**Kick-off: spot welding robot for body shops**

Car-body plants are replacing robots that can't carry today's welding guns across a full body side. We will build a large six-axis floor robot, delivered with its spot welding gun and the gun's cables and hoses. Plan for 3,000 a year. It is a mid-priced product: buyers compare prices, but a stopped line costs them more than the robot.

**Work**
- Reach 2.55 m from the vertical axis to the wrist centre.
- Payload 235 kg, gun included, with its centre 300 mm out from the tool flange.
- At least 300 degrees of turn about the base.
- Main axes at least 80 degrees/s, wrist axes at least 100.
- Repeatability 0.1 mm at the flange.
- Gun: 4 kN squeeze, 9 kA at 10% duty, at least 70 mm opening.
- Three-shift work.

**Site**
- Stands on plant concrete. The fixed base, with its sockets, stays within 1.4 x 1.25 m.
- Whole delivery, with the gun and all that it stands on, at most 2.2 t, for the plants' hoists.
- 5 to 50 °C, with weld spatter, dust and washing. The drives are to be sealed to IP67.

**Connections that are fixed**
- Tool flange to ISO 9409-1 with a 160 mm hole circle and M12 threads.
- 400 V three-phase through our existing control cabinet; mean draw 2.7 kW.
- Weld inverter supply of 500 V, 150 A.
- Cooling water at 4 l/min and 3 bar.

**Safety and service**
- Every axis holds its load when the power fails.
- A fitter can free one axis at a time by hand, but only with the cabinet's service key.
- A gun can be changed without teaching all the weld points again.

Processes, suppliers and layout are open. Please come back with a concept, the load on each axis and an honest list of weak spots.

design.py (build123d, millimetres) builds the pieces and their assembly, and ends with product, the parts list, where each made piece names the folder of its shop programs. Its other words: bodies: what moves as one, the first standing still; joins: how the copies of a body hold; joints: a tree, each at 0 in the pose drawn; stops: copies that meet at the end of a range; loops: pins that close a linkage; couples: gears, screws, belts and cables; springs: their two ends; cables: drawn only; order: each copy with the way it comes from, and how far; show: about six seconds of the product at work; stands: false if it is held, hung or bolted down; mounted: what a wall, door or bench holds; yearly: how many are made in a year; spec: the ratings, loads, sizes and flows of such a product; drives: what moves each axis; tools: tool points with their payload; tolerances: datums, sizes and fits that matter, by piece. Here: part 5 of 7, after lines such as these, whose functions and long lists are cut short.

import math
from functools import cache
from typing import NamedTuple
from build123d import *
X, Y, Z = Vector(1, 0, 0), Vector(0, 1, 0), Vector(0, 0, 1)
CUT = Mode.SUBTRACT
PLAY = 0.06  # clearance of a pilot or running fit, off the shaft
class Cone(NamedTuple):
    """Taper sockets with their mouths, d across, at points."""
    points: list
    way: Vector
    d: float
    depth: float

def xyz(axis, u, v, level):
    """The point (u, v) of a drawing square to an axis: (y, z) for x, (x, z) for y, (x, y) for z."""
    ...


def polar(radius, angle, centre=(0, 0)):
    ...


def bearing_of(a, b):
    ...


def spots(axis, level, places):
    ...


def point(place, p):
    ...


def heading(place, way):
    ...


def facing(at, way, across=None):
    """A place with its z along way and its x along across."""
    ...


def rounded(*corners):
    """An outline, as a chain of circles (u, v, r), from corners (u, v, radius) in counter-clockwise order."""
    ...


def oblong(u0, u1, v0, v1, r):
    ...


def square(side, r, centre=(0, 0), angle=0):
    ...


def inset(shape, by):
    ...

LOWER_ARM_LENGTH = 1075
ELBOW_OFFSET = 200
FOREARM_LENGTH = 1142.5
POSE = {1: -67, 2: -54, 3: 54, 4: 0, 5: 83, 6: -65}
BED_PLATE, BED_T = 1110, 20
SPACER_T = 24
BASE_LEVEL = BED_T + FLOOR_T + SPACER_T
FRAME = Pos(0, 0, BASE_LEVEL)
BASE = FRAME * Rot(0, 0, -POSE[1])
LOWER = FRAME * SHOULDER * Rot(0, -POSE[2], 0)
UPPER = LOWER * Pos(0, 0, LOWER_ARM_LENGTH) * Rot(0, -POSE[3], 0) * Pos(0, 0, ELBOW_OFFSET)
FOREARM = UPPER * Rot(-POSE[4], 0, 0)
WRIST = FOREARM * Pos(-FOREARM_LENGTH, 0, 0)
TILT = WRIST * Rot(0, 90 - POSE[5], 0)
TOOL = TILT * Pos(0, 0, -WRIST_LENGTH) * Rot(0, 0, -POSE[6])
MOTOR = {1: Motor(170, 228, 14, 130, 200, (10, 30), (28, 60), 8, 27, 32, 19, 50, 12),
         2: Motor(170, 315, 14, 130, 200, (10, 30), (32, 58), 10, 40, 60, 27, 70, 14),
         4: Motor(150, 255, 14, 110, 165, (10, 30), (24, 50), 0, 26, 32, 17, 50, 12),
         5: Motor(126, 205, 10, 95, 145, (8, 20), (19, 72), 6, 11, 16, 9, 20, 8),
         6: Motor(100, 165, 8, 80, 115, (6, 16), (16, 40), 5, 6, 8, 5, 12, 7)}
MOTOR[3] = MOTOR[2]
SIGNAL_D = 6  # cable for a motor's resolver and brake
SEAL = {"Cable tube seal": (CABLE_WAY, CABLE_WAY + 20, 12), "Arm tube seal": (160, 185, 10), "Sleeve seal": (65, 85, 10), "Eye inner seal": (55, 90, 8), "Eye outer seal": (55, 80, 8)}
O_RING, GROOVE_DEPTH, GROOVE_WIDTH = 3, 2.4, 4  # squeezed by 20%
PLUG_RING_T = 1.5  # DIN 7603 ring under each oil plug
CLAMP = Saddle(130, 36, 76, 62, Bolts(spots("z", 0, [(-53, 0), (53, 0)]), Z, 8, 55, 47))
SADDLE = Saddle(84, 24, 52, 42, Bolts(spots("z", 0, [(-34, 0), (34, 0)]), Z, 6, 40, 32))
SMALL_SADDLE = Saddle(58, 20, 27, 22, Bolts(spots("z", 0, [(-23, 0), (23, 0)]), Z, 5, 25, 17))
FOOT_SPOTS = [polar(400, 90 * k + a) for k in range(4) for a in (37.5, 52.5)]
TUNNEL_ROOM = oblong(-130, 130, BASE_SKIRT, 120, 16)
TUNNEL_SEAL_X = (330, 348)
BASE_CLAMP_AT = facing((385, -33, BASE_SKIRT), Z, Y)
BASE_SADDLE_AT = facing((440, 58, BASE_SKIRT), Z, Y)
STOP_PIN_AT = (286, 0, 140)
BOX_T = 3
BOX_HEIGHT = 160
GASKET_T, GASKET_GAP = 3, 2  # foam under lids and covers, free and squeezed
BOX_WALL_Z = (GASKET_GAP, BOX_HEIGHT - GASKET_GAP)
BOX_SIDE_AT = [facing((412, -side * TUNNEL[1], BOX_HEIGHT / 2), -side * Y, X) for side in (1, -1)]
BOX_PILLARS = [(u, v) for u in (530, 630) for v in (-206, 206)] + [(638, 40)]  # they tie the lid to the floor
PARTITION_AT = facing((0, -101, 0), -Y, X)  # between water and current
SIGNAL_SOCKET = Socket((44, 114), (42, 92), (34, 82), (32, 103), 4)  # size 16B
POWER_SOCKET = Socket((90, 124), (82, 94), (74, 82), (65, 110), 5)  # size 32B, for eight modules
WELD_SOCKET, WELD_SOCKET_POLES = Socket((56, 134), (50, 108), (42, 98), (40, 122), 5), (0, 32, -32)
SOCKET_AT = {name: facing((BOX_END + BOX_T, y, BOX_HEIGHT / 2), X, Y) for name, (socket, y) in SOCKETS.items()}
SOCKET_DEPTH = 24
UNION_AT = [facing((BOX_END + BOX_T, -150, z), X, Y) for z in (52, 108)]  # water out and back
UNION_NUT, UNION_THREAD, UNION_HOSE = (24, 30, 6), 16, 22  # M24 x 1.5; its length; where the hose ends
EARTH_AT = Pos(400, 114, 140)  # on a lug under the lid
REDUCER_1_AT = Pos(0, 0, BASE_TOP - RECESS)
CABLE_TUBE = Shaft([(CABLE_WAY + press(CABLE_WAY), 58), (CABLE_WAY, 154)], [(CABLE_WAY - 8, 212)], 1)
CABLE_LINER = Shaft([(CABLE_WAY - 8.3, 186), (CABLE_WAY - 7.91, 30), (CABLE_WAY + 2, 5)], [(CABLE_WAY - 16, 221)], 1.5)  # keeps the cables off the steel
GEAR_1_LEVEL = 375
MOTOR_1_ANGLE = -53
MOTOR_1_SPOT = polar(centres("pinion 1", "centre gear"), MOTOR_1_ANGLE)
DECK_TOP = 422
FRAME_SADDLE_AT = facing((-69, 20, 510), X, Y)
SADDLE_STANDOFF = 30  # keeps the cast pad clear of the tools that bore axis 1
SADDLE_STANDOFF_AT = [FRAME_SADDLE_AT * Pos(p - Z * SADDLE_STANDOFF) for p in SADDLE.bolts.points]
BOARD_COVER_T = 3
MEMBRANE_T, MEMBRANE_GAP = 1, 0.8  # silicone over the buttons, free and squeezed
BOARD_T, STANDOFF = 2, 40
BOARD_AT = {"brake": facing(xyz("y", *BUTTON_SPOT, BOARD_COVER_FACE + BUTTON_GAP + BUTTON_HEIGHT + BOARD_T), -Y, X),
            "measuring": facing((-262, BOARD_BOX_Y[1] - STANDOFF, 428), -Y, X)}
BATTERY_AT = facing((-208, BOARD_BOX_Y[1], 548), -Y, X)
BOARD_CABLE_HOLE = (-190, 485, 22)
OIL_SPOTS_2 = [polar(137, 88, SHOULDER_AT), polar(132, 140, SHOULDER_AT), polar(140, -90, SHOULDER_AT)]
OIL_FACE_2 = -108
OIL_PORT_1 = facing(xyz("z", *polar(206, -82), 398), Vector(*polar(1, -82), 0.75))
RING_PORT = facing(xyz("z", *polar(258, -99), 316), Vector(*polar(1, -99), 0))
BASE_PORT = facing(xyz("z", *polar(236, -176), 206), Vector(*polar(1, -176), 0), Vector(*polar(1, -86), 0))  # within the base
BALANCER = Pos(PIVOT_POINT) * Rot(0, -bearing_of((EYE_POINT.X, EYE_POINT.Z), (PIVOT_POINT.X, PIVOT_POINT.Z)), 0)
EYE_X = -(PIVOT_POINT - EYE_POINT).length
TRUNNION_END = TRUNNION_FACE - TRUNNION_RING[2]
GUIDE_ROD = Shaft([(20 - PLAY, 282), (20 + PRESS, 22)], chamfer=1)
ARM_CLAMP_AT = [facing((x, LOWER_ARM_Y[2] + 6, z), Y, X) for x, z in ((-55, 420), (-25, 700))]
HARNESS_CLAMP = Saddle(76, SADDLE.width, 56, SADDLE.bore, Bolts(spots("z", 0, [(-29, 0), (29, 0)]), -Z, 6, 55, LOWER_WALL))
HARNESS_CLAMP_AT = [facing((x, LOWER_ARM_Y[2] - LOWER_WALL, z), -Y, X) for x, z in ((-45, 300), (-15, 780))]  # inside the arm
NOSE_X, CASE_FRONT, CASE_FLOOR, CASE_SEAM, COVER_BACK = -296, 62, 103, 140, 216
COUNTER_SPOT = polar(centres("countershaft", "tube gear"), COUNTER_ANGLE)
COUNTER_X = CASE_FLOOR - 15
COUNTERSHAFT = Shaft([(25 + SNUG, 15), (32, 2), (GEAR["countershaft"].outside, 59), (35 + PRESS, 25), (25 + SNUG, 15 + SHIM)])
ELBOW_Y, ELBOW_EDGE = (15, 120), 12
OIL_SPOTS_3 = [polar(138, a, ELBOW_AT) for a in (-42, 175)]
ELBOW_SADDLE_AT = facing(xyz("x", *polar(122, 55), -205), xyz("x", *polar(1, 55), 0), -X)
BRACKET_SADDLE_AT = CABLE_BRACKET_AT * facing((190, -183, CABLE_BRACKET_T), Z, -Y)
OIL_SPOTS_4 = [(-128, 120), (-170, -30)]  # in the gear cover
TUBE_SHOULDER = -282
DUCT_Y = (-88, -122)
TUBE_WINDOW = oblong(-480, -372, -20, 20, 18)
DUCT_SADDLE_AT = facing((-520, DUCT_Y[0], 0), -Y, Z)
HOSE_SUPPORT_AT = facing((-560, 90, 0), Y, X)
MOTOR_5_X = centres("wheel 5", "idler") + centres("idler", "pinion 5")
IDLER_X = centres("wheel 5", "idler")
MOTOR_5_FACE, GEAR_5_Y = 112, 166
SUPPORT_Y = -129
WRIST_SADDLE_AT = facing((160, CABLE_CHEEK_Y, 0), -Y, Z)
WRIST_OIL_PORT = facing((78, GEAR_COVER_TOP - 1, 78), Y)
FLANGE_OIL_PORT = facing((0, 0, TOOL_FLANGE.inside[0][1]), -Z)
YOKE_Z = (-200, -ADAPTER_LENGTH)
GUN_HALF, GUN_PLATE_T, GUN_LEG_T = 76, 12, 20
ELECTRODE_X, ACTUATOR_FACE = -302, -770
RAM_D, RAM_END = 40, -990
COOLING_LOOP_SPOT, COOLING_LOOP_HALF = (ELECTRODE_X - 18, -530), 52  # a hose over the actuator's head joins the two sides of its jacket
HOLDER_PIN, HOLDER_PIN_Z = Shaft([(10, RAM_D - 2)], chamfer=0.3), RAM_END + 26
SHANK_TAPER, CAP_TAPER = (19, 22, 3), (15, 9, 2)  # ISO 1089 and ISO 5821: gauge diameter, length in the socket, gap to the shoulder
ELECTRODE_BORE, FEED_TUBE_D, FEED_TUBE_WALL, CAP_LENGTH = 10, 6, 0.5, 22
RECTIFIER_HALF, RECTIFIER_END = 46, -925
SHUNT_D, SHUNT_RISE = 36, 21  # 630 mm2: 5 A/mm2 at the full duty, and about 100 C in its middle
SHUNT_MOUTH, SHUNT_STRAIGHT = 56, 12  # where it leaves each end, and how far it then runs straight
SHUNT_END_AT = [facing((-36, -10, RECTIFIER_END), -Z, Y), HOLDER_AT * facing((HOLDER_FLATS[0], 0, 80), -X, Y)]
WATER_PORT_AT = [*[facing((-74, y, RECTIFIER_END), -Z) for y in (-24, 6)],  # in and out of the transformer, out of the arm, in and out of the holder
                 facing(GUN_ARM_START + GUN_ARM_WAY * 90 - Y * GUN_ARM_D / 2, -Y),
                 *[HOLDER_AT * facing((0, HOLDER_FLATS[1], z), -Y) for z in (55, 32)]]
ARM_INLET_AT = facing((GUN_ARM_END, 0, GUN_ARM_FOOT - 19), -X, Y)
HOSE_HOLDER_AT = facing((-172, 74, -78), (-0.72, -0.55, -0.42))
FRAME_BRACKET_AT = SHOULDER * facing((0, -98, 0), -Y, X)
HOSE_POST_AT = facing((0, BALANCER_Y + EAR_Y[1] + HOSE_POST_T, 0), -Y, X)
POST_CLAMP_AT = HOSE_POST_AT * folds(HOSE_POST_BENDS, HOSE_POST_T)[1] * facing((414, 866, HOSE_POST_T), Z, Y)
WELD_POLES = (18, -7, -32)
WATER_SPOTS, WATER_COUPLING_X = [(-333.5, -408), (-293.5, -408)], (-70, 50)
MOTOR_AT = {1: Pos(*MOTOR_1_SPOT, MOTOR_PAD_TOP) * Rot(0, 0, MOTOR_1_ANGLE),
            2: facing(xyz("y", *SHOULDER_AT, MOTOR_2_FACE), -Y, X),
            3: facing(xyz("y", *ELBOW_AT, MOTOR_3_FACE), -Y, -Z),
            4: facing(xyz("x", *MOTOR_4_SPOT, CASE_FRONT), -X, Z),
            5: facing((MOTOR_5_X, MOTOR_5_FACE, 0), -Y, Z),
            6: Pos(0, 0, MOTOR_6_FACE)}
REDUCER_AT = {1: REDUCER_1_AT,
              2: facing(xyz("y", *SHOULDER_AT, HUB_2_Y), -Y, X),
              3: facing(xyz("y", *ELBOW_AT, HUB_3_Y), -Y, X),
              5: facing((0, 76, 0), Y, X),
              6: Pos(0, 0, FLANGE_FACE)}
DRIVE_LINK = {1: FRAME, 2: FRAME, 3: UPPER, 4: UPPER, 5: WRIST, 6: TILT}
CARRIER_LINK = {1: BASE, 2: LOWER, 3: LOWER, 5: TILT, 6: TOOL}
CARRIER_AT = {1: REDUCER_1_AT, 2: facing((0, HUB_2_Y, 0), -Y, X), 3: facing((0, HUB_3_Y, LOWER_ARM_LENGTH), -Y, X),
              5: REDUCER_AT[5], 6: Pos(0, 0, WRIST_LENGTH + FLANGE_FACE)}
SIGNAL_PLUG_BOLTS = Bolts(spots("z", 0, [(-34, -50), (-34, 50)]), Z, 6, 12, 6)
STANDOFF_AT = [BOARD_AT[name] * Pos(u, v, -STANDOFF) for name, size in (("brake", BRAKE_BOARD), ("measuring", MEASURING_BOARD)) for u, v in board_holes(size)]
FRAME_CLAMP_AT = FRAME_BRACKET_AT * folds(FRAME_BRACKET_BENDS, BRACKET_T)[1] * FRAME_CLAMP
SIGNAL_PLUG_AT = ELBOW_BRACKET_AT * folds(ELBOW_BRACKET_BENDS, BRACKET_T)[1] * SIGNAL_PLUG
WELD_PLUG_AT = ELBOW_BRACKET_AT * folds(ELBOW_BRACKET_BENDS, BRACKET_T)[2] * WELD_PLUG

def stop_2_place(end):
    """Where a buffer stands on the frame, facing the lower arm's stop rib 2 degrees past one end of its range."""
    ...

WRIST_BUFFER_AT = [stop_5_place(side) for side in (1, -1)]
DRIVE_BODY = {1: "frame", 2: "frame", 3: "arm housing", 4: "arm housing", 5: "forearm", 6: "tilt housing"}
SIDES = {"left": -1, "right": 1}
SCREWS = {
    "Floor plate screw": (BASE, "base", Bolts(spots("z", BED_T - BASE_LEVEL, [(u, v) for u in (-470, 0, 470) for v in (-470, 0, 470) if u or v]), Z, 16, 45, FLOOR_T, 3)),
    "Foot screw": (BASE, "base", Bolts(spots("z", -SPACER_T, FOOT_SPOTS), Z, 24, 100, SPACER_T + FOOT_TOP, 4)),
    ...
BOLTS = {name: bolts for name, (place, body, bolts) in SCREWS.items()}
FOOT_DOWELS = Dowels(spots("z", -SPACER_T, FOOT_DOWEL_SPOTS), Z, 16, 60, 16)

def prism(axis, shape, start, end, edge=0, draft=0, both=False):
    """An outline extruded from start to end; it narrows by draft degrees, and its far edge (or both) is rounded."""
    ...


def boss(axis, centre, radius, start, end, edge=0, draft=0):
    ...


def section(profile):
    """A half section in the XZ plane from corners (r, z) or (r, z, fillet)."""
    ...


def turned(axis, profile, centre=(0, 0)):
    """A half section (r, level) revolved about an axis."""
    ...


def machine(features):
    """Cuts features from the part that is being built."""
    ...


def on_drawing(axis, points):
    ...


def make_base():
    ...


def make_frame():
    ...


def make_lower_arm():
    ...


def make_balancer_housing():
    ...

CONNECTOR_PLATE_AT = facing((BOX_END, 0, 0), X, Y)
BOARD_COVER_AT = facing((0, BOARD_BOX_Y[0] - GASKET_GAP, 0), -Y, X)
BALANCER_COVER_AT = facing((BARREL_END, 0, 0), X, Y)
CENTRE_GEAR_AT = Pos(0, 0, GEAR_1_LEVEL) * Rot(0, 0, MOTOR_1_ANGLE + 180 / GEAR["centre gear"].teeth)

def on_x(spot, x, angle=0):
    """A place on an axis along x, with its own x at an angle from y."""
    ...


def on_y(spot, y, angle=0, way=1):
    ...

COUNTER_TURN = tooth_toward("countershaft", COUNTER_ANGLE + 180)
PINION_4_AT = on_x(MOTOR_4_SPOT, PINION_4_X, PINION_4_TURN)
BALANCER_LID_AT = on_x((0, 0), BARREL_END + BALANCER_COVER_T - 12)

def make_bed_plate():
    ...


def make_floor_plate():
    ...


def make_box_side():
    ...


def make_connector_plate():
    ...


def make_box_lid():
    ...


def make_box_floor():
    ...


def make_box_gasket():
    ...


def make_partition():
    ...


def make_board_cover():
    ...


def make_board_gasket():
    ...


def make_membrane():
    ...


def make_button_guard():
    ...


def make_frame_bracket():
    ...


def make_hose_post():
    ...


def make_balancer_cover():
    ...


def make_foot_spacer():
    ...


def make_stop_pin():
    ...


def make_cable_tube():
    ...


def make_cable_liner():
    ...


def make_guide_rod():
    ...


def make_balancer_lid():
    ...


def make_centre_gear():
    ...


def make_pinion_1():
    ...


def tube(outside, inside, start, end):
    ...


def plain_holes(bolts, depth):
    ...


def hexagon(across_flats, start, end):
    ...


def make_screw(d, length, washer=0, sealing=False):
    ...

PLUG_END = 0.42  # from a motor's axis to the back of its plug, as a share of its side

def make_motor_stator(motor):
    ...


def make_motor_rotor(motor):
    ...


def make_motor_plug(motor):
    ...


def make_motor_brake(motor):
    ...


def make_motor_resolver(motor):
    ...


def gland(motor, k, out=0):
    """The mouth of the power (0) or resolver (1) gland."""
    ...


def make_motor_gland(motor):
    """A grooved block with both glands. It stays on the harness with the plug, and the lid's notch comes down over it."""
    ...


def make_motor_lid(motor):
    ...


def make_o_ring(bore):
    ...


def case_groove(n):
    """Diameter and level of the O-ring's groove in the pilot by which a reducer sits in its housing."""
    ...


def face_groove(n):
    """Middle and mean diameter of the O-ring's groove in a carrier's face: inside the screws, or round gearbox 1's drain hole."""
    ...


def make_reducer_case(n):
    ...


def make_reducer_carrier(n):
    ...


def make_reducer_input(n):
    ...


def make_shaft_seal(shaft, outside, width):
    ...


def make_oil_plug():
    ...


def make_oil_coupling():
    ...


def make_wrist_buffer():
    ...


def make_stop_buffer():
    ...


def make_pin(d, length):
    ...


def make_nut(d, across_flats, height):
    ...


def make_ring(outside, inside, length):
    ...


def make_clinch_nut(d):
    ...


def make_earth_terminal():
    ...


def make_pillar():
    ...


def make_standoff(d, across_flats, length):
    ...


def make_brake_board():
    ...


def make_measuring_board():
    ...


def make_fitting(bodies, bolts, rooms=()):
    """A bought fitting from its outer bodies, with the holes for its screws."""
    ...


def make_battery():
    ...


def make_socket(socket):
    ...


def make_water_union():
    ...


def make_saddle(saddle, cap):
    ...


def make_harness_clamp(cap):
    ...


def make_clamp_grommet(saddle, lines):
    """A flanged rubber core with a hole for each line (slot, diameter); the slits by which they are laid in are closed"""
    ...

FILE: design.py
def make_water_coupling():
    bolts, (start, end) = BOLTS["Water coupling screw"], WATER_COUPLING_X
    x, y, z = sum(bolts.points, Vector()) / 2
    couplings = [on_x(spot, start) * body for spot in WATER_SPOTS for body in (tube(24, 0, 0, end - start), tube(28, 0, 64, 88), hexagon(26, 12, 22), hexagon(26, 98, 108))]
    return make_fitting([prism("z", oblong(x - 24, x + 24, y - 26, y + 26, 4), z, z - bolts.grip), prism("x", oblong(y - 26, y + 26, z - 32, z - 2, 4), x - 4, x + 4), *couplings],
                        bolts, [boss("x", spot, HOSE_D / 2 + 0.1, start, end) for spot in WATER_SPOTS])


def make_signal_plug():
    return make_fitting([prism("z", oblong(-44, 20, -60, 60, 5), 0, 6), prism("y", oblong(-24, 24, 2, 64, 8), -60, 70, edge=5, both=True),
                         *[prism("y", oblong(-27, 27, 6, 67, 8), v, v + 8) for v in (-30, 30)]], SIGNAL_PLUG_BOLTS)


def make_hose_support():
    return make_fitting([prism("z", oblong(-50, 50, -18, 18, 8), 0, 10), prism("x", [(0, 20, 16), (0, 90, 52)], -20, 20, edge=4, both=True)],
                        BOLTS["Hose support screw"].moved(HOSE_SUPPORT_AT.inverse()), [boss("x", (0, 90), 38, -30, 30)])


def make_hose_holder():
    top = YOKE_Z[1]
    return make_fitting([prism("z", oblong(-164, -118, -66, 96, 10), top, top + 10), prism("z", oblong(-164, -120, 30, 96, 10), top, top + 40),
                         HOSE_HOLDER_AT * prism("z", square(124, 40), -50, 0, edge=5, both=True)], BOLTS["Hose holder screw"],
                        [HOSE_HOLDER_AT * tube(d, 0, start, end) for d, start, end in ((90, -51, 1), (96, -90, -50), (102, 0, 90))])


def make_hose_sleeve():
    with BuildPart() as sleeve:
        revolve(section([(42, -56), (44.4, -56), (45.6, -51), (45.6, -50.2), (44.85, -50.2), (44.85, 0), (47, 0), (47, 22), (49, 24), (49, 42), (47, 44),
                         (39, 44), (37, 42), (37, 0), (42, -20)]), Axis.Z)  # a barb behind the holder, a shoulder in front
    return sleeve.part


POLE_BOLTS = [BOLTS["Rectifier shunt screw"], BOLTS["Bus bar screw"]]


def make_transformer():
    with BuildPart() as transformer:
        add(prism("y", oblong(-124, 44, -848, -400, 10), -GUN_HALF, GUN_HALF))
        add(prism("z", oblong(-112, 20, -58, 58, 10), -400, -285, edge=8))  # primary terminal box
        add(prism("z", oblong(-116, -10, -RECTIFIER_HALF, RECTIFIER_HALF, 8), -848, RECTIFIER_END, edge=5))  # rectifier
        add([hole for bolts in POLE_BOLTS for hole in plain_holes(bolts, 22)] + [place * tube(10, 0, -14, 0) for place in WATER_PORT_AT[:2]], mode=CUT)
        for name in SIDES:
            add(plain_holes(BOLTS[f"Transformer {name} screw"], 18), mode=CUT)
    return transformer.part


def make_actuator_case():
    x, z = ELECTRODE_X, ACTUATOR_FACE
    return make_fitting([prism("z", oblong(x - 40, x + 40, -48, 48, 8), z, z + 14), boss("z", (x, 0), 34, z, z + 140),
                         prism("y", rounded((x - 32, z + 135, 6), (x + 32, z + 135, 6), (x + 32, z + 460, 30), (x - 32, z + 460, 30)), -27, 27, edge=5, both=True),
                         prism("y", rounded((x - 76, z + 260, 8), (x, z + 220, 8), (x, z + 410, 8), (x - 36, z + 410, 8)), -18, 18, edge=4, both=True),
                         boss("y", COOLING_LOOP_SPOT, 8, -COOLING_LOOP_HALF - 9, COOLING_LOOP_HALF + 9),
                         *[Pos(xyz("y", *COOLING_LOOP_SPOT, side * COOLING_LOOP_HALF)) * hexagon(15, 0, 24) for side in SIDES.values()]],
                        BOLTS["Actuator screw"], [prism("x", [(0, z + 385, 10), (0, z + 420, 10)], x - 60, x - 24), boss("z", (x, 0), (RAM_D + PLAY) / 2, z - 1, z + 230), prism("z", square(RAM_D + 2.1, 4, (x, 0)), z + 30, z + 170)])


def make_actuator_ram():
    x, z = ELECTRODE_X, ACTUATOR_FACE
    with BuildPart() as ram:
        add([boss("z", (x, 0), (RAM_D - PLAY) / 2, z + 170, RAM_END, edge=1), prism("z", square(RAM_D + 2, 4, (x, 0)), z + 110, z + 140)])
        add([boss("z", (x, 0), 14, RAM_END, RAM_END + 52), boss("x", (0, HOLDER_PIN_Z), 5.1, x - RAM_D, x + RAM_D)], mode=CUT)
    return ram.part


def make_electrode_cap():
    with BuildPart() as cap:
        add(boss("z", (0, 0), 10, 0, CAP_LENGTH, edge=7))
        machine([Cone([(0, 0, 0)], -Z, CAP_TAPER[0], 11.5)])
    return cap.part


def make_eye_bolt():
    """DIN 580 M10."""
    with BuildPart() as eye:
        add(turned("z", [(0, -17), (5, -17), (5, 0), (12.5, 0), (12.5, 5), (6, 9), (0, 9)]))
        with Locations((0, 0, 23)):
            Torus(17.5, 5, rotation=(90, 0, 0))
    return eye.part


def make_signal_box():
    y = -GUN_HALF - GUN_PLATE_T
    return make_fitting([prism("y", oblong(-116, -16, -826, -798, 6), y, y - 4), prism("y", oblong(-97, -37, -838, -770, 8), y, y - 44, edge=6),
                         boss("z", (-67, y - 24), 19, -910, -836)], BOLTS["Signal box screw"])


def make_manifold():
    y = -GUN_HALF
    return make_fitting([prism("y", oblong(-262, -169, -590, -524, 4), y, y - 20), *[Pos(x, y - 10, 0) * hexagon(17, -612, -500) for x in (-248, -222)]], BOLTS["Manifold screw"])


# ================================================================ ways of the cables
LINK = {"base": BASE, "frame": FRAME, "lower arm": LOWER, "arm housing": UPPER, "forearm": WRIST, "tilt housing": TILT, "tool": TOOL, "gun ram": TOOL}


def route(body, *points):
    return [(body, point(LINK[body], p)) for p in points]


class Gripped(tuple):
    """A stop at the face of a clamp."""


def chords(stops):
    """The straight ways to and from each stop."""
    steps = [b - a for (_, a), (_, b) in zip(stops, stops[1:])]
    return zip(steps[:1] + steps, steps + steps[-1:])


def tangents(stops):
    """The way that a cable runs at each stop: along the clamp's bore, or along the circle through the stop and its neighbours."""
    return [(min(a, b, key=abs) if isinstance(stop, Gripped) else a / a.length ** 2 + b / b.length ** 2).normalized() for stop, (a, b) in zip(stops, chords(stops))]


def strand(stops, slot, across, lay=0):
    """One cable of a bundle, at slot (u, v) from its middle; u starts along across, and turns by lay degrees from stop to stop, but not within a clamp."""
    moved = []
    for stop, way, (come, go) in zip(stops, tangents(stops), chords(stops)):
        across = (across - way * across.dot(way)).normalized().rotate(Axis((0, 0, 0), way), lay)
        if not (isinstance(stop, Gripped) and come.length < go.length):
            offset = across * slot[0] + way.cross(across) * slot[1]
        moved.append(type(stop)((stop[0], stop[1] + offset)))
    return moved


def through(body, place, clamp=CLAMP):
    """Two stops in line with the bore of a clamp, just outside its faces."""
    return [Gripped(stop) for stop in route(body, *[point(place, (0, way * (clamp.width / 2 + 4), clamp.height / 2)) for way in (-1, 1)])]


def grommet_places(stops, across, lay=0):
    """The middle of each clamp on a bundle's way, turned as the bundle lies there."""
    faces = [(stop[1], mark) for stop, (_, mark) in zip(stops, strand(stops, (1, 0), across, lay)) if isinstance(stop, Gripped)]
    return [facing((a + b) / 2, b - a, mark - a) for (a, mark), (b, _) in zip(faces[::2], faces[1::2])]


def through_seal(y, z):
    return route("base", (TUNNEL_SEAL_X[1] + 4, y, z), (TUNNEL_SEAL_X[0] - 4, y, z), (TUNNEL_SEAL_X[0] - 12, y, z))


def riser(y):
    """From the base's cable way up through the liner in axis 1."""
    return route("base", (150, y, 56), (42, y, 102), (0, y, 200), (0, y, 230)) + route("frame", *[(*polar(y, 90 - POSE[1]), z) for z in (380, 410)])


def at_connector(name, spot):
    return route("base", *[point(SOCKET_AT[name], (*spot, -SOCKET_DEPTH - out)) for out in (0, 20)])


def into_motor(n, k):
    """Through a motor's gland to its plug: the winding's poles (0), or those of the resolver and brake (1)."""
    mouth = gland(MOTOR[n], k, 1)
    beside = [mouth - (0, 16.5, 46), mouth - (0, 18, 20), mouth - (0, 12.5, 5.5)] * (n == 6)
    return route(DRIVE_BODY[n], *[point(MOTOR_AT[n], p) for p in (*beside, mouth, (mouth.X, -PLUG_END * MOTOR[n].side, mouth.Z))])


def at_board(name, spot):
    return route("frame", *[point(BOARD_AT[name], (*spot, z)) for z in (0, -12)])


# Motor harness. It is clamped on each side of axes 1 to 4 and ahead of axis 5, so that no plug takes its twist or its weight.
POWER_D = {n: motor.cable for n, motor in MOTOR.items()}
SLOTS = [(0, 6.5), (11.5, 10), (-12, -1), (-11, 10), (12, -1), (11, -11), (0, -8.5), (-11, -11)]
CHEEK_SLOTS = [(0, 0)] + [polar(12, 360 * k / 7) for k in range(7)]
POWER_SLOT = {1: 2, 2: 6, 3: 0, 4: 4, 5: 1, 6: 3}
SIGNAL_SLOT = {1: 0, 2: 0, 3: 2, 4: 5, 5: 7, 6: 6}
WRIST_SLOT = {(5, 0): (4, 4), (5, 1): (-4.5, 4.5), (6, 0): (4.5, -4.5), (6, 1): (-4.5, -4.5)}
RISER_LINES = [(SLOTS[POWER_SLOT[n]], POWER_D[n]) for n in MOTOR] + [(SLOTS[k], SIGNAL_D) for k in (5, 7)]
ARM_LINES = [line for n in (3, 4, 5, 6) for line in ((SLOTS[POWER_SLOT[n]], POWER_D[n]), (SLOTS[SIGNAL_SLOT[n]], SIGNAL_D))]
WRIST_LINES = [(slot, SIGNAL_D if k else POWER_D[n]) for (n, k), slot in WRIST_SLOT.items()]
HARNESS_RISER = (through("base", BASE_SADDLE_AT, SADDLE) + through_seal(*tuple(point(BASE_SADDLE_AT, (0, 0, SADDLE.height / 2)))[1:]) + riser(27)
                 + through("frame", FRAME_SADDLE_AT, SADDLE))
THROUGH_CHEEK = route("frame", (-213, -68, 481), *[xyz("y", *BOARD_CABLE_HOLE[:2], y) for y in (-36, -10, 60, 88)], (-152, 130, 497), (-88, 112, 535), (-55, 55, 566))
UP_THE_ARM = (route("frame", (-48, 48, 572), (-62, 112, 568), (-105, 165, 495), (-150, 230, 460), (-205, 330, 470), (-265, 415, 560), (-305, 425, 700), (-320, 370, 780))
              + route("lower arm", (-8, 305, 70), (-35, 295, 200)) + through("lower arm", HARNESS_CLAMP_AT[0], HARNESS_CLAMP) + route("lower arm", (-50, 285, 540))
              + through("lower arm", HARNESS_CLAMP_AT[1], HARNESS_CLAMP) + route("lower arm", (-8, 308, 865), (0, 355, 955), (0, 405, LOWER_ARM_LENGTH))
              + route("arm housing", (-110, 415, -110), (-185, 365, 10), (-200, 270, 85), (-205, 170, 75)) + through("arm housing", ELBOW_SADDLE_AT, SADDLE)
              + route("arm housing", (-215, 20, 148), (-232, -50, 135), (-250, -110, 108), (-258, -155, 68)))
INTO_THE_TUBE = (route("arm housing", (-250, -165, 10), (-236, -172, -60), (-188, -236, -138), (-100, -320, -178), (22, -346, -197), (112, -314, -190))
                 + through("arm housing", BRACKET_SADDLE_AT, SMALL_SADDLE)
                 + route("arm housing", (246, -238, -178), (264, -150, -160), (270, -70, -122), (274, -22, -62), (256, -2, -14), (222, 0, 0), (205, 0, 0)))
TO_THE_WRIST = (route("forearm", (1220, 0, 0), (880, 0, 0), (790, -16, 0), (735, -62, 0), (688, -96, 0))
                + through("forearm", Pos(FOREARM_LENGTH, 0, 0) * DUCT_SADDLE_AT, SMALL_SADDLE) + route("forearm", (500, -102, 0), (445, -102, 0)))

BRANCH = {1: route("frame", (-50, -12, 580), (-68, -95, 596), (-92, -175, 596), (-70, -250, 618), (-15, -256, 634)),
          2: route("frame", (-44, -18, 578), (-54, -115, 578), (-80, -215, 566), (-140, -300, 532), (-220, -380, 522), (-290, -430, 585)),
          3: UP_THE_ARM + route("arm housing", (-275, -185, 10), (-278, -212, -100), (-215, -262, -178), (-160, -284, -205)),
          4: UP_THE_ARM + route("arm housing", (-262, -220, 12), (-272, -296, -46), (-246, -348, -68), (-195, -345, -58)),
          5: UP_THE_ARM, 6: UP_THE_ARM}
WRIST_BRANCH = {5: INTO_THE_TUBE + TO_THE_WRIST + route("forearm", (395, -88, 4)),
                6: INTO_THE_TUBE + TO_THE_WRIST + route("forearm", (330, -108, 0), (225, -136, 0)) + through("forearm", WRIST_SADDLE_AT, SMALL_SADDLE)
                + route("forearm", (40, -143, 0), (8, -128, -3), (0, -100, -6))}
RESOLVER_PLUGS, SERIAL_PLUG, BATTERY_PLUG, BRAKE_INLET = [(-16, 23), (26, 23)], (42, 0), (38, -22), (-47, 0)  # under the measuring board
BRAKE_PLUG, BRAKE_SUPPLY_PLUG = (-26, -14), (36, -16)  # under the brake release board


def to_motor(n, k):
    stops = strand(HARNESS_RISER + BRANCH[n], SLOTS[(POWER_SLOT, SIGNAL_SLOT)[k][n]], heading(BASE, Y))
    return stops + (strand(WRIST_BRANCH[n], WRIST_SLOT[n, k], Z) if n in WRIST_BRANCH else []) + into_motor(n, k)


def signal_line(n):
    """From the measuring board through the frame's cheek, then beside the motor's power cable."""
    in_box = at_board("measuring", RESOLVER_PLUGS[n > 3]) + route("frame", (-231, -92, 457) if n > 3 else (-266, -88, 457))
    in_cheek, joins_at = (THROUGH_CHEEK, 0) if n < 3 else (THROUGH_CHEEK[:5], 3)
    return in_box + strand(in_cheek, CHEEK_SLOTS[POWER_SLOT[n]], X) + to_motor(n, 1)[len(HARNESS_RISER) + joins_at:]


def make_grommet():
    """A sleeve through the frame's cheek, with a web that closes round each of the eight cables."""
    *spot, r = BOARD_CABLE_HOLE
    holes = on_drawing("y", [point(FRAME.inverse(), strand(THROUGH_CHEEK, slot, X)[2][1]) for slot in CHEEK_SLOTS])
    with BuildPart() as grommet:
        add([on_y(spot, -32) * tube(2 * r + 1, 38, 0, 114), boss("y", spot, 20, 15, 35)])
        add([boss("y", hole, SIGNAL_D / 2 + 0.1, 15, 35) for hole in holes], mode=CUT)
    return grommet.part


# Dress pack: three weld cables, a signal cable and two water hoses
HOSE_D, CONDUIT_D = 19, 70
REAR_LAY = -16
HOSE_SLOTS = [polar(HOSE_D + 0.5, a) for a in (150, 210, 90, 270, 30, 330)]
REAR_LOOP = (route("arm housing", (190, -316, -368), (290, -308, -382), (410, -272, -398), (500, -198, -382), (545, -100, -310), (522, 0, -175), (435, 105, -60),
                   (330, 260, -20), (200, 430, -70), (0, 490, -ELBOW_OFFSET))
             + route("lower arm", (-15, 425, 880)) + through("lower arm", ARM_CLAMP_AT[1]) + through("lower arm", ARM_CLAMP_AT[0])
             + route("lower arm", (-40, 430, 220), (0, 505, 0))
             + route("frame", (-300, 545, 620), (-130, 570, 540), (100, 620, 550), (310, 670, 600), (425, 665, 700), (456, 612, 818))
             + through("frame", POST_CLAMP_AT) + route("frame", (335, 395, 866), (255, 250, 880), (165, 122, 915), (75, 35, 925), (10, -8, 870))
             + through("frame", FRAME_CLAMP_AT) + route("frame", (6, -18, 620), (16, -8, 500)) + riser(-18)[::-1])
INTO_THE_BASE = through("base", BASE_CLAMP_AT) + through_seal(*tuple(point(BASE_CLAMP_AT, (0, 0, CLAMP.height / 2)))[1:])
WATER_WAYS = {k: route("base", (480, -116, z), (460, -116, z)) + through_seal(-116, z) for k, z in ((4, 60), (5, 88))}  # behind the partition
FRONT_LOOP = route("arm housing", (-215, -320, -358), (-310, -320, -345), (-410, -308, -278), (-455, -278, -155), (-452, -220, -25), (-405, -130, 85), (-345, 0, 142),
                   (-290, 150, 120), (-240, 262, 35), (-272, 305, -85), (-385, 255, -100))
CONDUIT = (route("forearm", (660, 190, -12), (605, 180, 0), (560, 180, 0), (400, 235, 45), (190, 300, 95), (0, 370, 0))
           + route("tilt housing", (-40, 440, -190), (-115, 335, -335), (-178, 140, -300))
           + route("tool", point(HOSE_HOLDER_AT, (0, 0, -70)), point(HOSE_HOLDER_AT, (0, 0, 0)), point(HOSE_HOLDER_AT, (0, 0, 44))))
OUT_OF_SLEEVE = route("tool", (-252, 12, -140), (-272, -18, -210))
GUN_BRANCH = [*[route("tool", (-235, y - 10, -285), (-160, y, -315), (-112, y, -315)) for y in (24, 0, -24)],
              route("tool", (-235, -100, -330), (-172, -128, -490), (-140, -126, -640), (-70, -113, -745), (-67, -112, -770)),
              *[route("tool", (x - 30, -72, -335), (x, -86, -455), (x, -86, -500)) for x in (-248, -222)]]
ELBOW_ENDS = [*[[point(WELD_PLUG_AT, (u, v, 30)) for v in (-60, 60)] for u in WELD_POLES], [point(SIGNAL_PLUG_AT, (0, v, 33)) for v in (-60, 70)],
              *[[xyz("x", *spot, x) for x in WATER_COUPLING_X] for spot in WATER_SPOTS]]
BASE_ENDS = [*[at_connector("weld", (0, v)) for v in WELD_SOCKET_POLES], at_connector("gun", (0, 0)),
             *[route("base", *[point(place, (0, 0, -UNION_HOSE - out)) for out in (0, 30)]) for place in UNION_AT]]
STRAPS = [(REAR_LOOP, k) for k in (1, 3, 6)] + [(FRONT_LOOP, k) for k in (2, 5)]
TIES = [(REAR_LOOP, k) for k in (27, 28)] + [(CONDUIT + OUT_OF_SLEEVE, -1)]


def in_base(k):
    return WATER_WAYS.get(k) or strand(INTO_THE_BASE, HOSE_SLOTS[k], heading(BASE, Y))


def make_tunnel_seal():
    """A wall across the base's cable way that closes round each cable and hose."""
    ways = [(in_base(k)[2], HOSE_D) for k in range(len(HOSE_SLOTS))]
    ways += [(strand(HARNESS_RISER, slot, heading(BASE, Y))[2], d) for slot, d in RISER_LINES]
    with BuildPart() as seal:
        add(prism("x", inset(TUNNEL_ROOM, -2.5), *TUNNEL_SEAL_X))
        add([boss("x", on_drawing("x", [point(BASE.inverse(), p)])[0], d / 2 - 0.2, *TUNNEL_SEAL_X) for (body, p), d in ways], mode=CUT)
    return seal.part


def make_edge_grommet():
    with BuildPart() as grommet:
        add(prism("y", inset(TUBE_WINDOW, -0.5), -68, DUCT_Y[0] - 2))
        add(prism("y", inset(TUBE_WINDOW, 3), -68, DUCT_Y[0] - 2), mode=CUT)
    return grommet.part


def process_line(k):
    """A line of the dress pack: from the base to the elbow bracket, and from there to the gun."""
    front, rear = sorted(ELBOW_ENDS[k], key=lambda p: p.X)
    lower = BASE_ENDS[k] + in_base(k) + strand(REAR_LOOP, HOSE_SLOTS[k], -Z, REAR_LAY)[::-1] + route("arm housing", rear + X * 10, rear)
    upper = strand(FRONT_LOOP + CONDUIT + OUT_OF_SLEEVE, (HOSE_SLOTS[k][0], -HOSE_SLOTS[k][1]), -Z, 10)
    return lower, route("arm housing", front, front - X * 25) + upper + GUN_BRANCH[k]


# Cooling water on the gun, in series: manifold, transformer, arm and fixed electrode, moving electrode, manifold
def out_of_port(k):
    return route("gun ram" if k > 2 else "tool", *[point(WATER_PORT_AT[k], (0, 0, z)) for z in (7, 26)])


WATER_HOSES = [route("tool", (-222, -86, -612), (-222, -88, -650), (-215, -96, -820), (-185, -90, -950), (-135, -72, -1014), (-84, -36, -1000)) + out_of_port(0)[::-1],
               out_of_port(1) + route("tool", (-80, 16, -1030), (-122, 38, -1120), (-150, 42, -1230), (-172, 42, -1345), (-240, 50, -1410), (-305, 74, -1429), (-347, 62, -1431),
                                      *[point(ARM_INLET_AT, (u, 0, 15)) for u in (28, 10)]),
               out_of_port(2) + route("tool", (-192, -105, -1068), (-240, -125, -1048)) + route("gun ram", (-290, -90, -1036)) + out_of_port(3)[::-1],
               out_of_port(4) + route("gun ram", (-322, -88, -1040)) + route("tool", (-345, -105, -930), (-320, -100, -800), (-248, -88, -650), (-248, -86, -612))]


def shunt_loop():
    """Half a circle from the rectifier to the holder: over the ram's whole stroke it bends on more than 3.5 diameters."""
    near, far = (point(place, (SHUNT_MOUTH, 0, SHUNT_RISE)) for place in SHUNT_END_AT)
    middle, half = (near + far) / 2, (near - far) / 2
    half -= Y * half.Y
    middle += Y * (far.Y - middle.Y + SHUNT_STRAIGHT)
    bow = [middle + half * u + Y * v * half.length for u, v in (polar(1, angle) for angle in range(0, 181, 30))]
    return route("tool", near, *bow[:4]) + route("gun ram", *bow[4:], far)


# ================================================================ assembly
def placed(piece, places):
    return [place * piece for place in places]


def screws(name):
    link, body, bolts = SCREWS[name]
    return placed(make_screw(bolts.d, bolts.length, bolts.washer, bolts.sealing), [link * facing(p, bolts.way) for p in bolts.heads])


def clinch_nuts(t, *names):
    """Nuts in the far face of the sheet that the screws go into."""
    sets = [SCREWS[name] for name in names]
    return placed(make_clinch_nut(BOLTS[names[0]].d), [link * facing(p - bolts.way * t, -bolts.way) for link, body, bolts in sets for p in bolts.points])


def dowels(link, *sets, make=make_pin):
    piece = make(sets[0].d, sets[0].length)
    return placed(piece, [link * facing(p - pins.way * pins.sunk, pins.way) for pins in sets for p in pins.points])


MOTOR_PLACE = {n: DRIVE_LINK[n] * MOTOR_AT[n] for n in MOTOR}
PINION_1_AT = FRAME * Pos(*MOTOR_1_SPOT, GEAR_1_LEVEL - 2) * Rot(0, 0, MOTOR_1_ANGLE)
PINION_5_AT = WRIST * on_y((MOTOR_5_X, 0), GEAR_5_Y - 1, 90)
ROTOR_4_AT = UPPER * facing(MOTOR_AT[4].position, -X, heading(PINION_4_AT, X))
COUNTERSHAFT_AT = UPPER * on_x(COUNTER_SPOT, COUNTER_X, COUNTER_TURN)
BEARING_AT = {"Tube front bearing": [UPPER * facing((TUBE_SHOULDER + 32, 0, 0), -X)],
              "Tube rear bearing": [UPPER * facing((CASE_FLOOR - 29, 0, 0), X)],
              "Countershaft bearing": [COUNTERSHAFT_AT, COUNTERSHAFT_AT * facing((0, 0, COUNTERSHAFT.length), -Z)],
              "Idler bearing": [WRIST * on_y((IDLER_X, 0), GEAR_5_Y)],
              "Wrist support bearing": [WRIST * on_y((0, 0), SUPPORT_Y)],
              "Eye bearing": [BALANCER * on_y((EYE_X, 0), -16.5)],
              "Trunnion bearing": [BALANCER * on_y((0, 0), side * TRUNNION_END, way=side) for side in SIDES.values()]}
CLAMP_AT = [FRAME * FRAME_CLAMP_AT, FRAME * POST_CLAMP_AT, *[LOWER * place for place in ARM_CLAMP_AT], BASE * BASE_CLAMP_AT]
SADDLE_AT = [BASE * BASE_SADDLE_AT, FRAME * FRAME_SADDLE_AT, UPPER * ELBOW_SADDLE_AT]
SMALL_SADDLE_AT = [UPPER * BRACKET_SADDLE_AT, FOREARM * DUCT_SADDLE_AT, WRIST * WRIST_SADDLE_AT]
HOSE_GROMMET_AT = grommet_places(REAR_LOOP, -Z, REAR_LAY)[::-1] + grommet_places(INTO_THE_BASE, heading(BASE, Y))
HARNESS_GROMMET_AT = grommet_places(HARNESS_RISER + UP_THE_ARM, heading(BASE, Y))
WRIST_GROMMET_AT = grommet_places(WRIST_BRANCH[6], Z)
BUFFER_AT = [FRAME * stop_2_place(end) for end in (0, 1)]
OIL_PLUG_AT = [*[FRAME * facing(p, -Y) for p in spots("y", OIL_FACE_2, OIL_SPOTS_2[:2])], FRAME * OIL_PORT_1, FRAME * RING_PORT,
               *[UPPER * facing(p, -Y) for p in spots("y", ELBOW_Y[0] + 2, OIL_SPOTS_3)], WRIST * WRIST_OIL_PORT,
               *[UPPER * facing(p, X) for p in spots("x", COVER_BACK, OIL_SPOTS_4)], TOOL * FLANGE_OIL_PORT]
OIL_COUPLING_AT = [FRAME * facing(xyz("y", *OIL_SPOTS_2[2], OIL_FACE_2), -Y, xyz("y", *polar(1, 200), 0)), BASE * BASE_PORT]
ON_RING = Pos(0, 0, PLUG_RING_T)

if __name__ == "__main__":
    assembly = Compound(children=[
        BASE * Pos(0, 0, -BASE_LEVEL) * make_bed_plate(),  # Bed plate-1
        BASE * Pos(0, 0, BED_T - BASE_LEVEL) * make_floor_plate(),  # Floor plate-1
        *placed(make_foot_spacer(), [BASE * Pos(*spot, -SPACER_T) * Rot(0, 0, bearing_of(spot, (0, 0))) for spot in FOOT_SPOTS]),  # Foot spacer
        *dowels(BASE, FOOT_DOWELS),  # Foot dowel
        BASE * make_base(),  # Base-1
        BASE * Pos(STOP_PIN_AT) * make_stop_pin(),  # Stop pin-1
        *placed(make_box_side(), [BASE * place for place in BOX_SIDE_AT]),  # Box side
        BASE * CONNECTOR_PLATE_AT * make_connector_plate(),  # Connector plate-1
        BASE * PARTITION_AT * make_partition(),  # Box partition-1
        *clinch_nuts(BOX_T, "Connector plate screw", "Partition screw"),  # Box nut
        *clinch_nuts(BOX_T, "Socket screw"),  # Socket nut
        *clinch_nuts(BOX_T, "Weld socket screw", "Power socket screw"),  # Large socket nut
        BASE * EARTH_AT * make_earth_terminal(),  # Earth terminal-1
        *placed(make_socket(SIGNAL_SOCKET), [BASE * SOCKET_AT[name] for name in ("gun", "signals")]),  # Base connector
        BASE * SOCKET_AT["motors"] * make_socket(POWER_SOCKET),  # Base power connector-1
        BASE * SOCKET_AT["weld"] * make_socket(WELD_SOCKET),  # Base weld connector-1
        *placed(make_water_union(), [BASE * place for place in UNION_AT]),  # Water union
        *placed(make_nut(*UNION_NUT), [BASE * place * facing((0, 0, -BOX_T), -Z) for place in UNION_AT]),  # Water union nut
        BASE * Pos(0, 0, BOX_HEIGHT) * make_box_lid(),  # Box lid-1
        BASE * Pos(0, 0, -BOX_T) * make_box_floor(),  # Box floor-1
        *placed(make_box_gasket(), [BASE * Pos(0, 0, z) for z in (BOX_WALL_Z[0] - GASKET_T, BOX_WALL_Z[1])]),  # Box gasket
        *placed(make_pillar(), [BASE * Pos(spot) for spot in BOX_PILLARS]),  # Box pillar
        BASE * make_tunnel_seal(),  # Cable entry seal-1
        DRIVE_LINK[1] * REDUCER_AT[1] * make_reducer_case(1),  # Gearbox 1 case-1
        CARRIER_LINK[1] * CARRIER_AT[1] * make_reducer_carrier(1),  # Gearbox 1 carrier-1
        DRIVE_LINK[1] * REDUCER_AT[1] * make_reducer_input(1),  # Gearbox 1 input-1
        DRIVE_LINK[1] * REDUCER_AT[1] * Pos(0, 0, case_groove(1)[1]) * make_o_ring(case_groove(1)[0]),  # Gearbox 1 case O-ring-1
        CARRIER_LINK[1] * CARRIER_AT[1] * Pos(*face_groove(1)[0], GROOVE_DEPTH - O_RING / 2) * make_o_ring(face_groove(1)[1] - O_RING),  # Gearbox 1 face O-ring-1
        DRIVE_LINK[2] * REDUCER_AT[2] * make_reducer_case(2),  # Gearbox 2 case-1
        CARRIER_LINK[2] * CARRIER_AT[2] * make_reducer_carrier(2),  # Gearbox 2 carrier-1
        DRIVE_LINK[2] * REDUCER_AT[2] * make_reducer_input(2),  # Gearbox 2 input-1
        DRIVE_LINK[2] * REDUCER_AT[2] * Pos(0, 0, case_groove(2)[1]) * make_o_ring(case_groove(2)[0]),  # Gearbox 2 case O-ring-1
        CARRIER_LINK[2] * CARRIER_AT[2] * Pos(*face_groove(2)[0], GROOVE_DEPTH - O_RING / 2) * make_o_ring(face_groove(2)[1] - O_RING),  # Gearbox 2 face O-ring-1
        DRIVE_LINK[3] * REDUCER_AT[3] * make_reducer_case(3),  # Gearbox 3 case-1
        CARRIER_LINK[3] * CARRIER_AT[3] * make_reducer_carrier(3),  # Gearbox 3 carrier-1
        DRIVE_LINK[3] * REDUCER_AT[3] * make_reducer_input(3),  # Gearbox 3 input-1
        DRIVE_LINK[3] * REDUCER_AT[3] * Pos(0, 0, case_groove(3)[1]) * make_o_ring(case_groove(3)[0]),  # Gearbox 3 case O-ring-1
        CARRIER_LINK[3] * CARRIER_AT[3] * Pos(*face_groove(3)[0], GROOVE_DEPTH - O_RING / 2) * make_o_ring(face_groove(3)[1] - O_RING),  # Gearbox 3 face O-ring-1
        DRIVE_LINK[5] * REDUCER_AT[5] * make_reducer_case(5),  # Gearbox 5 case-1
        CARRIER_LINK[5] * CARRIER_AT[5] * make_reducer_carrier(5),  # Gearbox 5 carrier-1
        DRIVE_LINK[5] * REDUCER_AT[5] * make_reducer_input(5),  # Gearbox 5 input-1
        DRIVE_LINK[5] * REDUCER_AT[5] * Pos(0, 0, case_groove(5)[1]) * make_o_ring(case_groove(5)[0]),  # Gearbox 5 case O-ring-1
        CARRIER_LINK[5] * CARRIER_AT[5] * Pos(*face_groove(5)[0], GROOVE_DEPTH - O_RING / 2) * make_o_ring(face_groove(5)[1] - O_RING),  # Gearbox 5 face O-ring-1
        DRIVE_LINK[6] * REDUCER_AT[6] * make_reducer_case(6),  # Gearbox 6 case-1
        CARRIER_LINK[6] * CARRIER_AT[6] * make_reducer_carrier(6),  # Gearbox 6 carrier-1
        DRIVE_LINK[6] * REDUCER_AT[6] * make_reducer_input(6),  # Gearbox 6 input-1
        DRIVE_LINK[6] * REDUCER_AT[6] * Pos(0, 0, case_groove(6)[1]) * make_o_ring(case_groove(6)[0]),  # Gearbox 6 case O-ring-1
        CARRIER_LINK[6] * CARRIER_AT[6] * Pos(*face_groove(6)[0], GROOVE_DEPTH - O_RING / 2) * make_o_ring(face_groove(6)[1] - O_RING),  # Gearbox 6 face O-ring-1
        BASE * REDUCER_1_AT * make_cable_tube(),  # Cable tube-1
        BASE * REDUCER_1_AT * Pos(0, 0, CABLE_TUBE.length + CABLE_LINER.outside[-1][1] - CABLE_LINER.length) * make_cable_liner(),  # Cable liner-1
        FRAME * Pos(0, 0, DECK_TOP - 10) * make_shaft_seal(*SEAL["Cable tube seal"]),  # Cable tube seal-1
        FRAME * CENTRE_GEAR_AT * make_centre_gear(),  # Centre gear-1
        PINION_1_AT * make_pinion_1(),  # Axis 1 pinion-1
        FRAME * make_frame(),  # Frame-1
        MOTOR_PLACE[1] * make_motor_stator(MOTOR[1]),  # Motor 1 stator-1
        MOTOR_PLACE[1] * make_motor_rotor(MOTOR[1]),  # Motor 1 rotor-1
        MOTOR_PLACE[1] * make_motor_brake(MOTOR[1]),  # Motor 1 brake-1
        MOTOR_PLACE[1] * make_motor_resolver(MOTOR[1]),  # Motor 1 resolver-1
        MOTOR_PLACE[1] * make_motor_plug(MOTOR[1]),  # Motor 1 plug-1
        MOTOR_PLACE[1] * make_motor_gland(MOTOR[1]),  # Motor 1 gland-1
        MOTOR_PLACE[1] * make_motor_lid(MOTOR[1]),  # Motor 1 lid-1
        MOTOR_PLACE[1] * Pos(0, 0, -4) * make_o_ring(MOTOR[1].pilot - 2 * GROOVE_DEPTH),  # Motor 1 O-ring-1
        MOTOR_PLACE[2] * make_motor_stator(MOTOR[2]),  # Motor 2 stator-1
        MOTOR_PLACE[2] * make_motor_rotor(MOTOR[2]),  # Motor 2 rotor-1
        MOTOR_PLACE[2] * make_motor_brake(MOTOR[2]),  # Motor 2 brake-1
        MOTOR_PLACE[2] * make_motor_resolver(MOTOR[2]),  # Motor 2 resolver-1
        MOTOR_PLACE[2] * make_motor_plug(MOTOR[2]),  # Motor 2 plug-1
        MOTOR_PLACE[2] * make_motor_gland(MOTOR[2]),  # Motor 2 gland-1
        MOTOR_PLACE[2] * make_motor_lid(MOTOR[2]),  # Motor 2 lid-1
        MOTOR_PLACE[2] * Pos(0, 0, -4) * make_o_ring(MOTOR[2].pilot - 2 * GROOVE_DEPTH),  # Motor 2 O-ring-1
        MOTOR_PLACE[3] * make_motor_stator(MOTOR[3]),  # Motor 3 stator-1
        MOTOR_PLACE[3] * make_motor_rotor(MOTOR[3]),  # Motor 3 rotor-1
        MOTOR_PLACE[3] * make_motor_brake(MOTOR[3]),  # Motor 3 brake-1
        MOTOR_PLACE[3] * make_motor_resolver(MOTOR[3]),  # Motor 3 resolver-1
        MOTOR_PLACE[3] * make_motor_plug(MOTOR[3]),  # Motor 3 plug-1
        MOTOR_PLACE[3] * make_motor_gland(MOTOR[3]),  # Motor 3 gland-1
        MOTOR_PLACE[3] * make_motor_lid(MOTOR[3]),  # Motor 3 lid-1
        MOTOR_PLACE[3] * Pos(0, 0, -4) * make_o_ring(MOTOR[3].pilot - 2 * GROOVE_DEPTH),  # Motor 3 O-ring-1
        MOTOR_PLACE[4] * make_motor_stator(MOTOR[4]),  # Motor 4 stator-1
        ROTOR_4_AT * make_motor_rotor(MOTOR[4]),  # Motor 4 rotor-1
        MOTOR_PLACE[4] * make_motor_brake(MOTOR[4]),  # Motor 4 brake-1
        MOTOR_PLACE[4] * make_motor_resolver(MOTOR[4]),  # Motor 4 resolver-1
        MOTOR_PLACE[4] * make_motor_plug(MOTOR[4]),  # Motor 4 plug-1
        MOTOR_PLACE[4] * make_motor_gland(MOTOR[4]),  # Motor 4 gland-1
        MOTOR_PLACE[4] * make_motor_lid(MOTOR[4]),  # Motor 4 lid-1
        MOTOR_PLACE[4] * Pos(0, 0, -4) * make_o_ring(MOTOR[4].pilot - 2 * GROOVE_DEPTH),  # Motor 4 O-ring-1
        MOTOR_PLACE[5] * make_motor_stator(MOTOR[5]),  # Motor 5 stator-1
        MOTOR_PLACE[5] * make_motor_rotor(MOTOR[5]),  # Motor 5 rotor-1
        MOTOR_PLACE[5] * make_motor_brake(MOTOR[5]),  # Motor 5 brake-1
        MOTOR_PLACE[5] * make_motor_resolver(MOTOR[5]),  # Motor 5 resolver-1
        MOTOR_PLACE[5] * make_motor_plug(MOTOR[5]),  # Motor 5 plug-1
        MOTOR_PLACE[5] * make_motor_gland(MOTOR[5]),  # Motor 5 gland-1
        MOTOR_PLACE[5] * make_motor_lid(MOTOR[5]),  # Motor 5 lid-1
        MOTOR_PLACE[5] * Pos(0, 0, -4) * make_o_ring(MOTOR[5].pilot - 2 * GROOVE_DEPTH),  # Motor 5 O-ring-1
        MOTOR_PLACE[6] * make_motor_stator(MOTOR[6]),  # Motor 6 stator-1
        MOTOR_PLACE[6] * make_motor_rotor(MOTOR[6]),  # Motor 6 rotor-1
        MOTOR_PLACE[6] * make_motor_brake(MOTOR[6]),  # Motor 6 brake-1
        MOTOR_PLACE[6] * make_motor_resolver(MOTOR[6]),  # Motor 6 resolver-1
        MOTOR_PLACE[6] * make_motor_plug(MOTOR[6]),  # Motor 6 plug-1
        MOTOR_PLACE[6] * make_motor_gland(MOTOR[6]),  # Motor 6 gland-1
        MOTOR_PLACE[6] * make_motor_lid(MOTOR[6]),  # Motor 6 lid-1
        MOTOR_PLACE[6] * Pos(0, 0, -4) * make_o_ring(MOTOR[6].pilot - 2 * GROOVE_DEPTH),  # Motor 6 O-ring-1
        *placed(make_oil_plug(), [place * ON_RING for place in OIL_PLUG_AT]),  # Oil plug
        *placed(make_oil_coupling(), [place * ON_RING for place in OIL_COUPLING_AT]),  # Oil drain coupling
        *placed(make_ring(24, 20.2, PLUG_RING_T), OIL_PLUG_AT + OIL_COUPLING_AT),  # Plug sealing ring
        *placed(make_stop_buffer(), BUFFER_AT),  # Stop buffer
        *placed(make_wrist_buffer(), [WRIST * place for place in WRIST_BUFFER_AT]),  # Wrist buffer
        *placed(make_standoff(4, 7, STANDOFF), [FRAME * place for place in STANDOFF_AT]),  # Standoff
        FRAME * BOARD_AT["brake"] * make_brake_board(),  # Brake release board-1
        FRAME * BOARD_AT["measuring"] * make_measuring_board(),  # Measuring board-1
        FRAME * BATTERY_AT * make_battery(),  # Backup battery-1
        FRAME * make_grommet(),  # Cable grommet-1
        FRAME * BOARD_COVER_AT * Pos(0, 0, -GASKET_GAP) * make_board_gasket(),  # Board cover gasket-1
        FRAME * BOARD_COVER_AT * make_board_cover(),  # Board cover-1
        *clinch_nuts(BOARD_COVER_T, "Button guard screw"),  # Board cover nut
        FRAME * BOARD_COVER_AT * Pos(0, 0, BOARD_COVER_T) * make_membrane(),  # Button membrane-1
        FRAME * BOARD_COVER_AT * Pos(0, 0, BOARD_COVER_T + MEMBRANE_GAP) * make_button_guard(),  # Button guard-1
        FRAME * FRAME_BRACKET_AT * make_frame_bracket(),  # Frame bracket-1
        FRAME * HOSE_POST_AT * make_hose_post(),  # Hose post-1
        *placed(make_saddle(CLAMP, cap=True), CLAMP_AT),  # Hose clamp
        *placed(make_saddle(CLAMP, cap=False), CLAMP_AT),  # Hose clamp base
        *placed(make_clamp_grommet(CLAMP, [(slot, HOSE_D) for slot in HOSE_SLOTS]), HOSE_GROMMET_AT),  # Dress pack grommet
        *placed(make_saddle(SADDLE, cap=True), SADDLE_AT),  # Harness saddle
        *placed(make_saddle(SADDLE, cap=False), SADDLE_AT),  # Harness saddle base
        *placed(make_clamp_grommet(SADDLE, RISER_LINES), HARNESS_GROMMET_AT[:2]),  # Base harness grommet

        *placed(make_clamp_grommet(SADDLE, ARM_LINES), HARNESS_GROMMET_AT[2:]),  # Arm harness grommet
        *placed(make_standoff(6, 13, SADDLE_STANDOFF), [FRAME * place for place in SADDLE_STANDOFF_AT]),  # Saddle standoff
        *placed(make_saddle(SMALL_SADDLE, cap=True), SMALL_SADDLE_AT),  # Wrist harness saddle
        *placed(make_saddle(SMALL_SADDLE, cap=False), SMALL_SADDLE_AT),  # Wrist harness saddle base
        *placed(make_clamp_grommet(SMALL_SADDLE, WRIST_LINES), WRIST_GROMMET_AT[:2]),  # Wrist harness grommet
        *placed(make_clamp_grommet(SMALL_SADDLE, WRIST_LINES[2:]), WRIST_GROMMET_AT[2:]),  # Tilt harness grommet
        LOWER * make_lower_arm(),  # Lower arm-1
        *placed(make_harness_clamp(cap=True), [LOWER * place for place in HARNESS_CLAMP_AT]),  # Harness clamp
        *placed(make_harness_clamp(cap=False), [LOWER * place for place in HARNESS_CLAMP_AT]),  # Harness clamp base
        BALANCER * make_balancer_housing(),  # Balancer housing-1
        BALANCER * BALANCER_COVER_AT * make_balancer_cover(),  # Balancer cover-1
        BALANCER * BALANCER_LID_AT * make_balancer_lid(),  # Balancer lid-1
        BALANCER * BALANCER_LID_AT * Pos(0, 0, -GUIDE_ROD.outside[0][1]) * make_guide_rod(),  # Guide rod-1
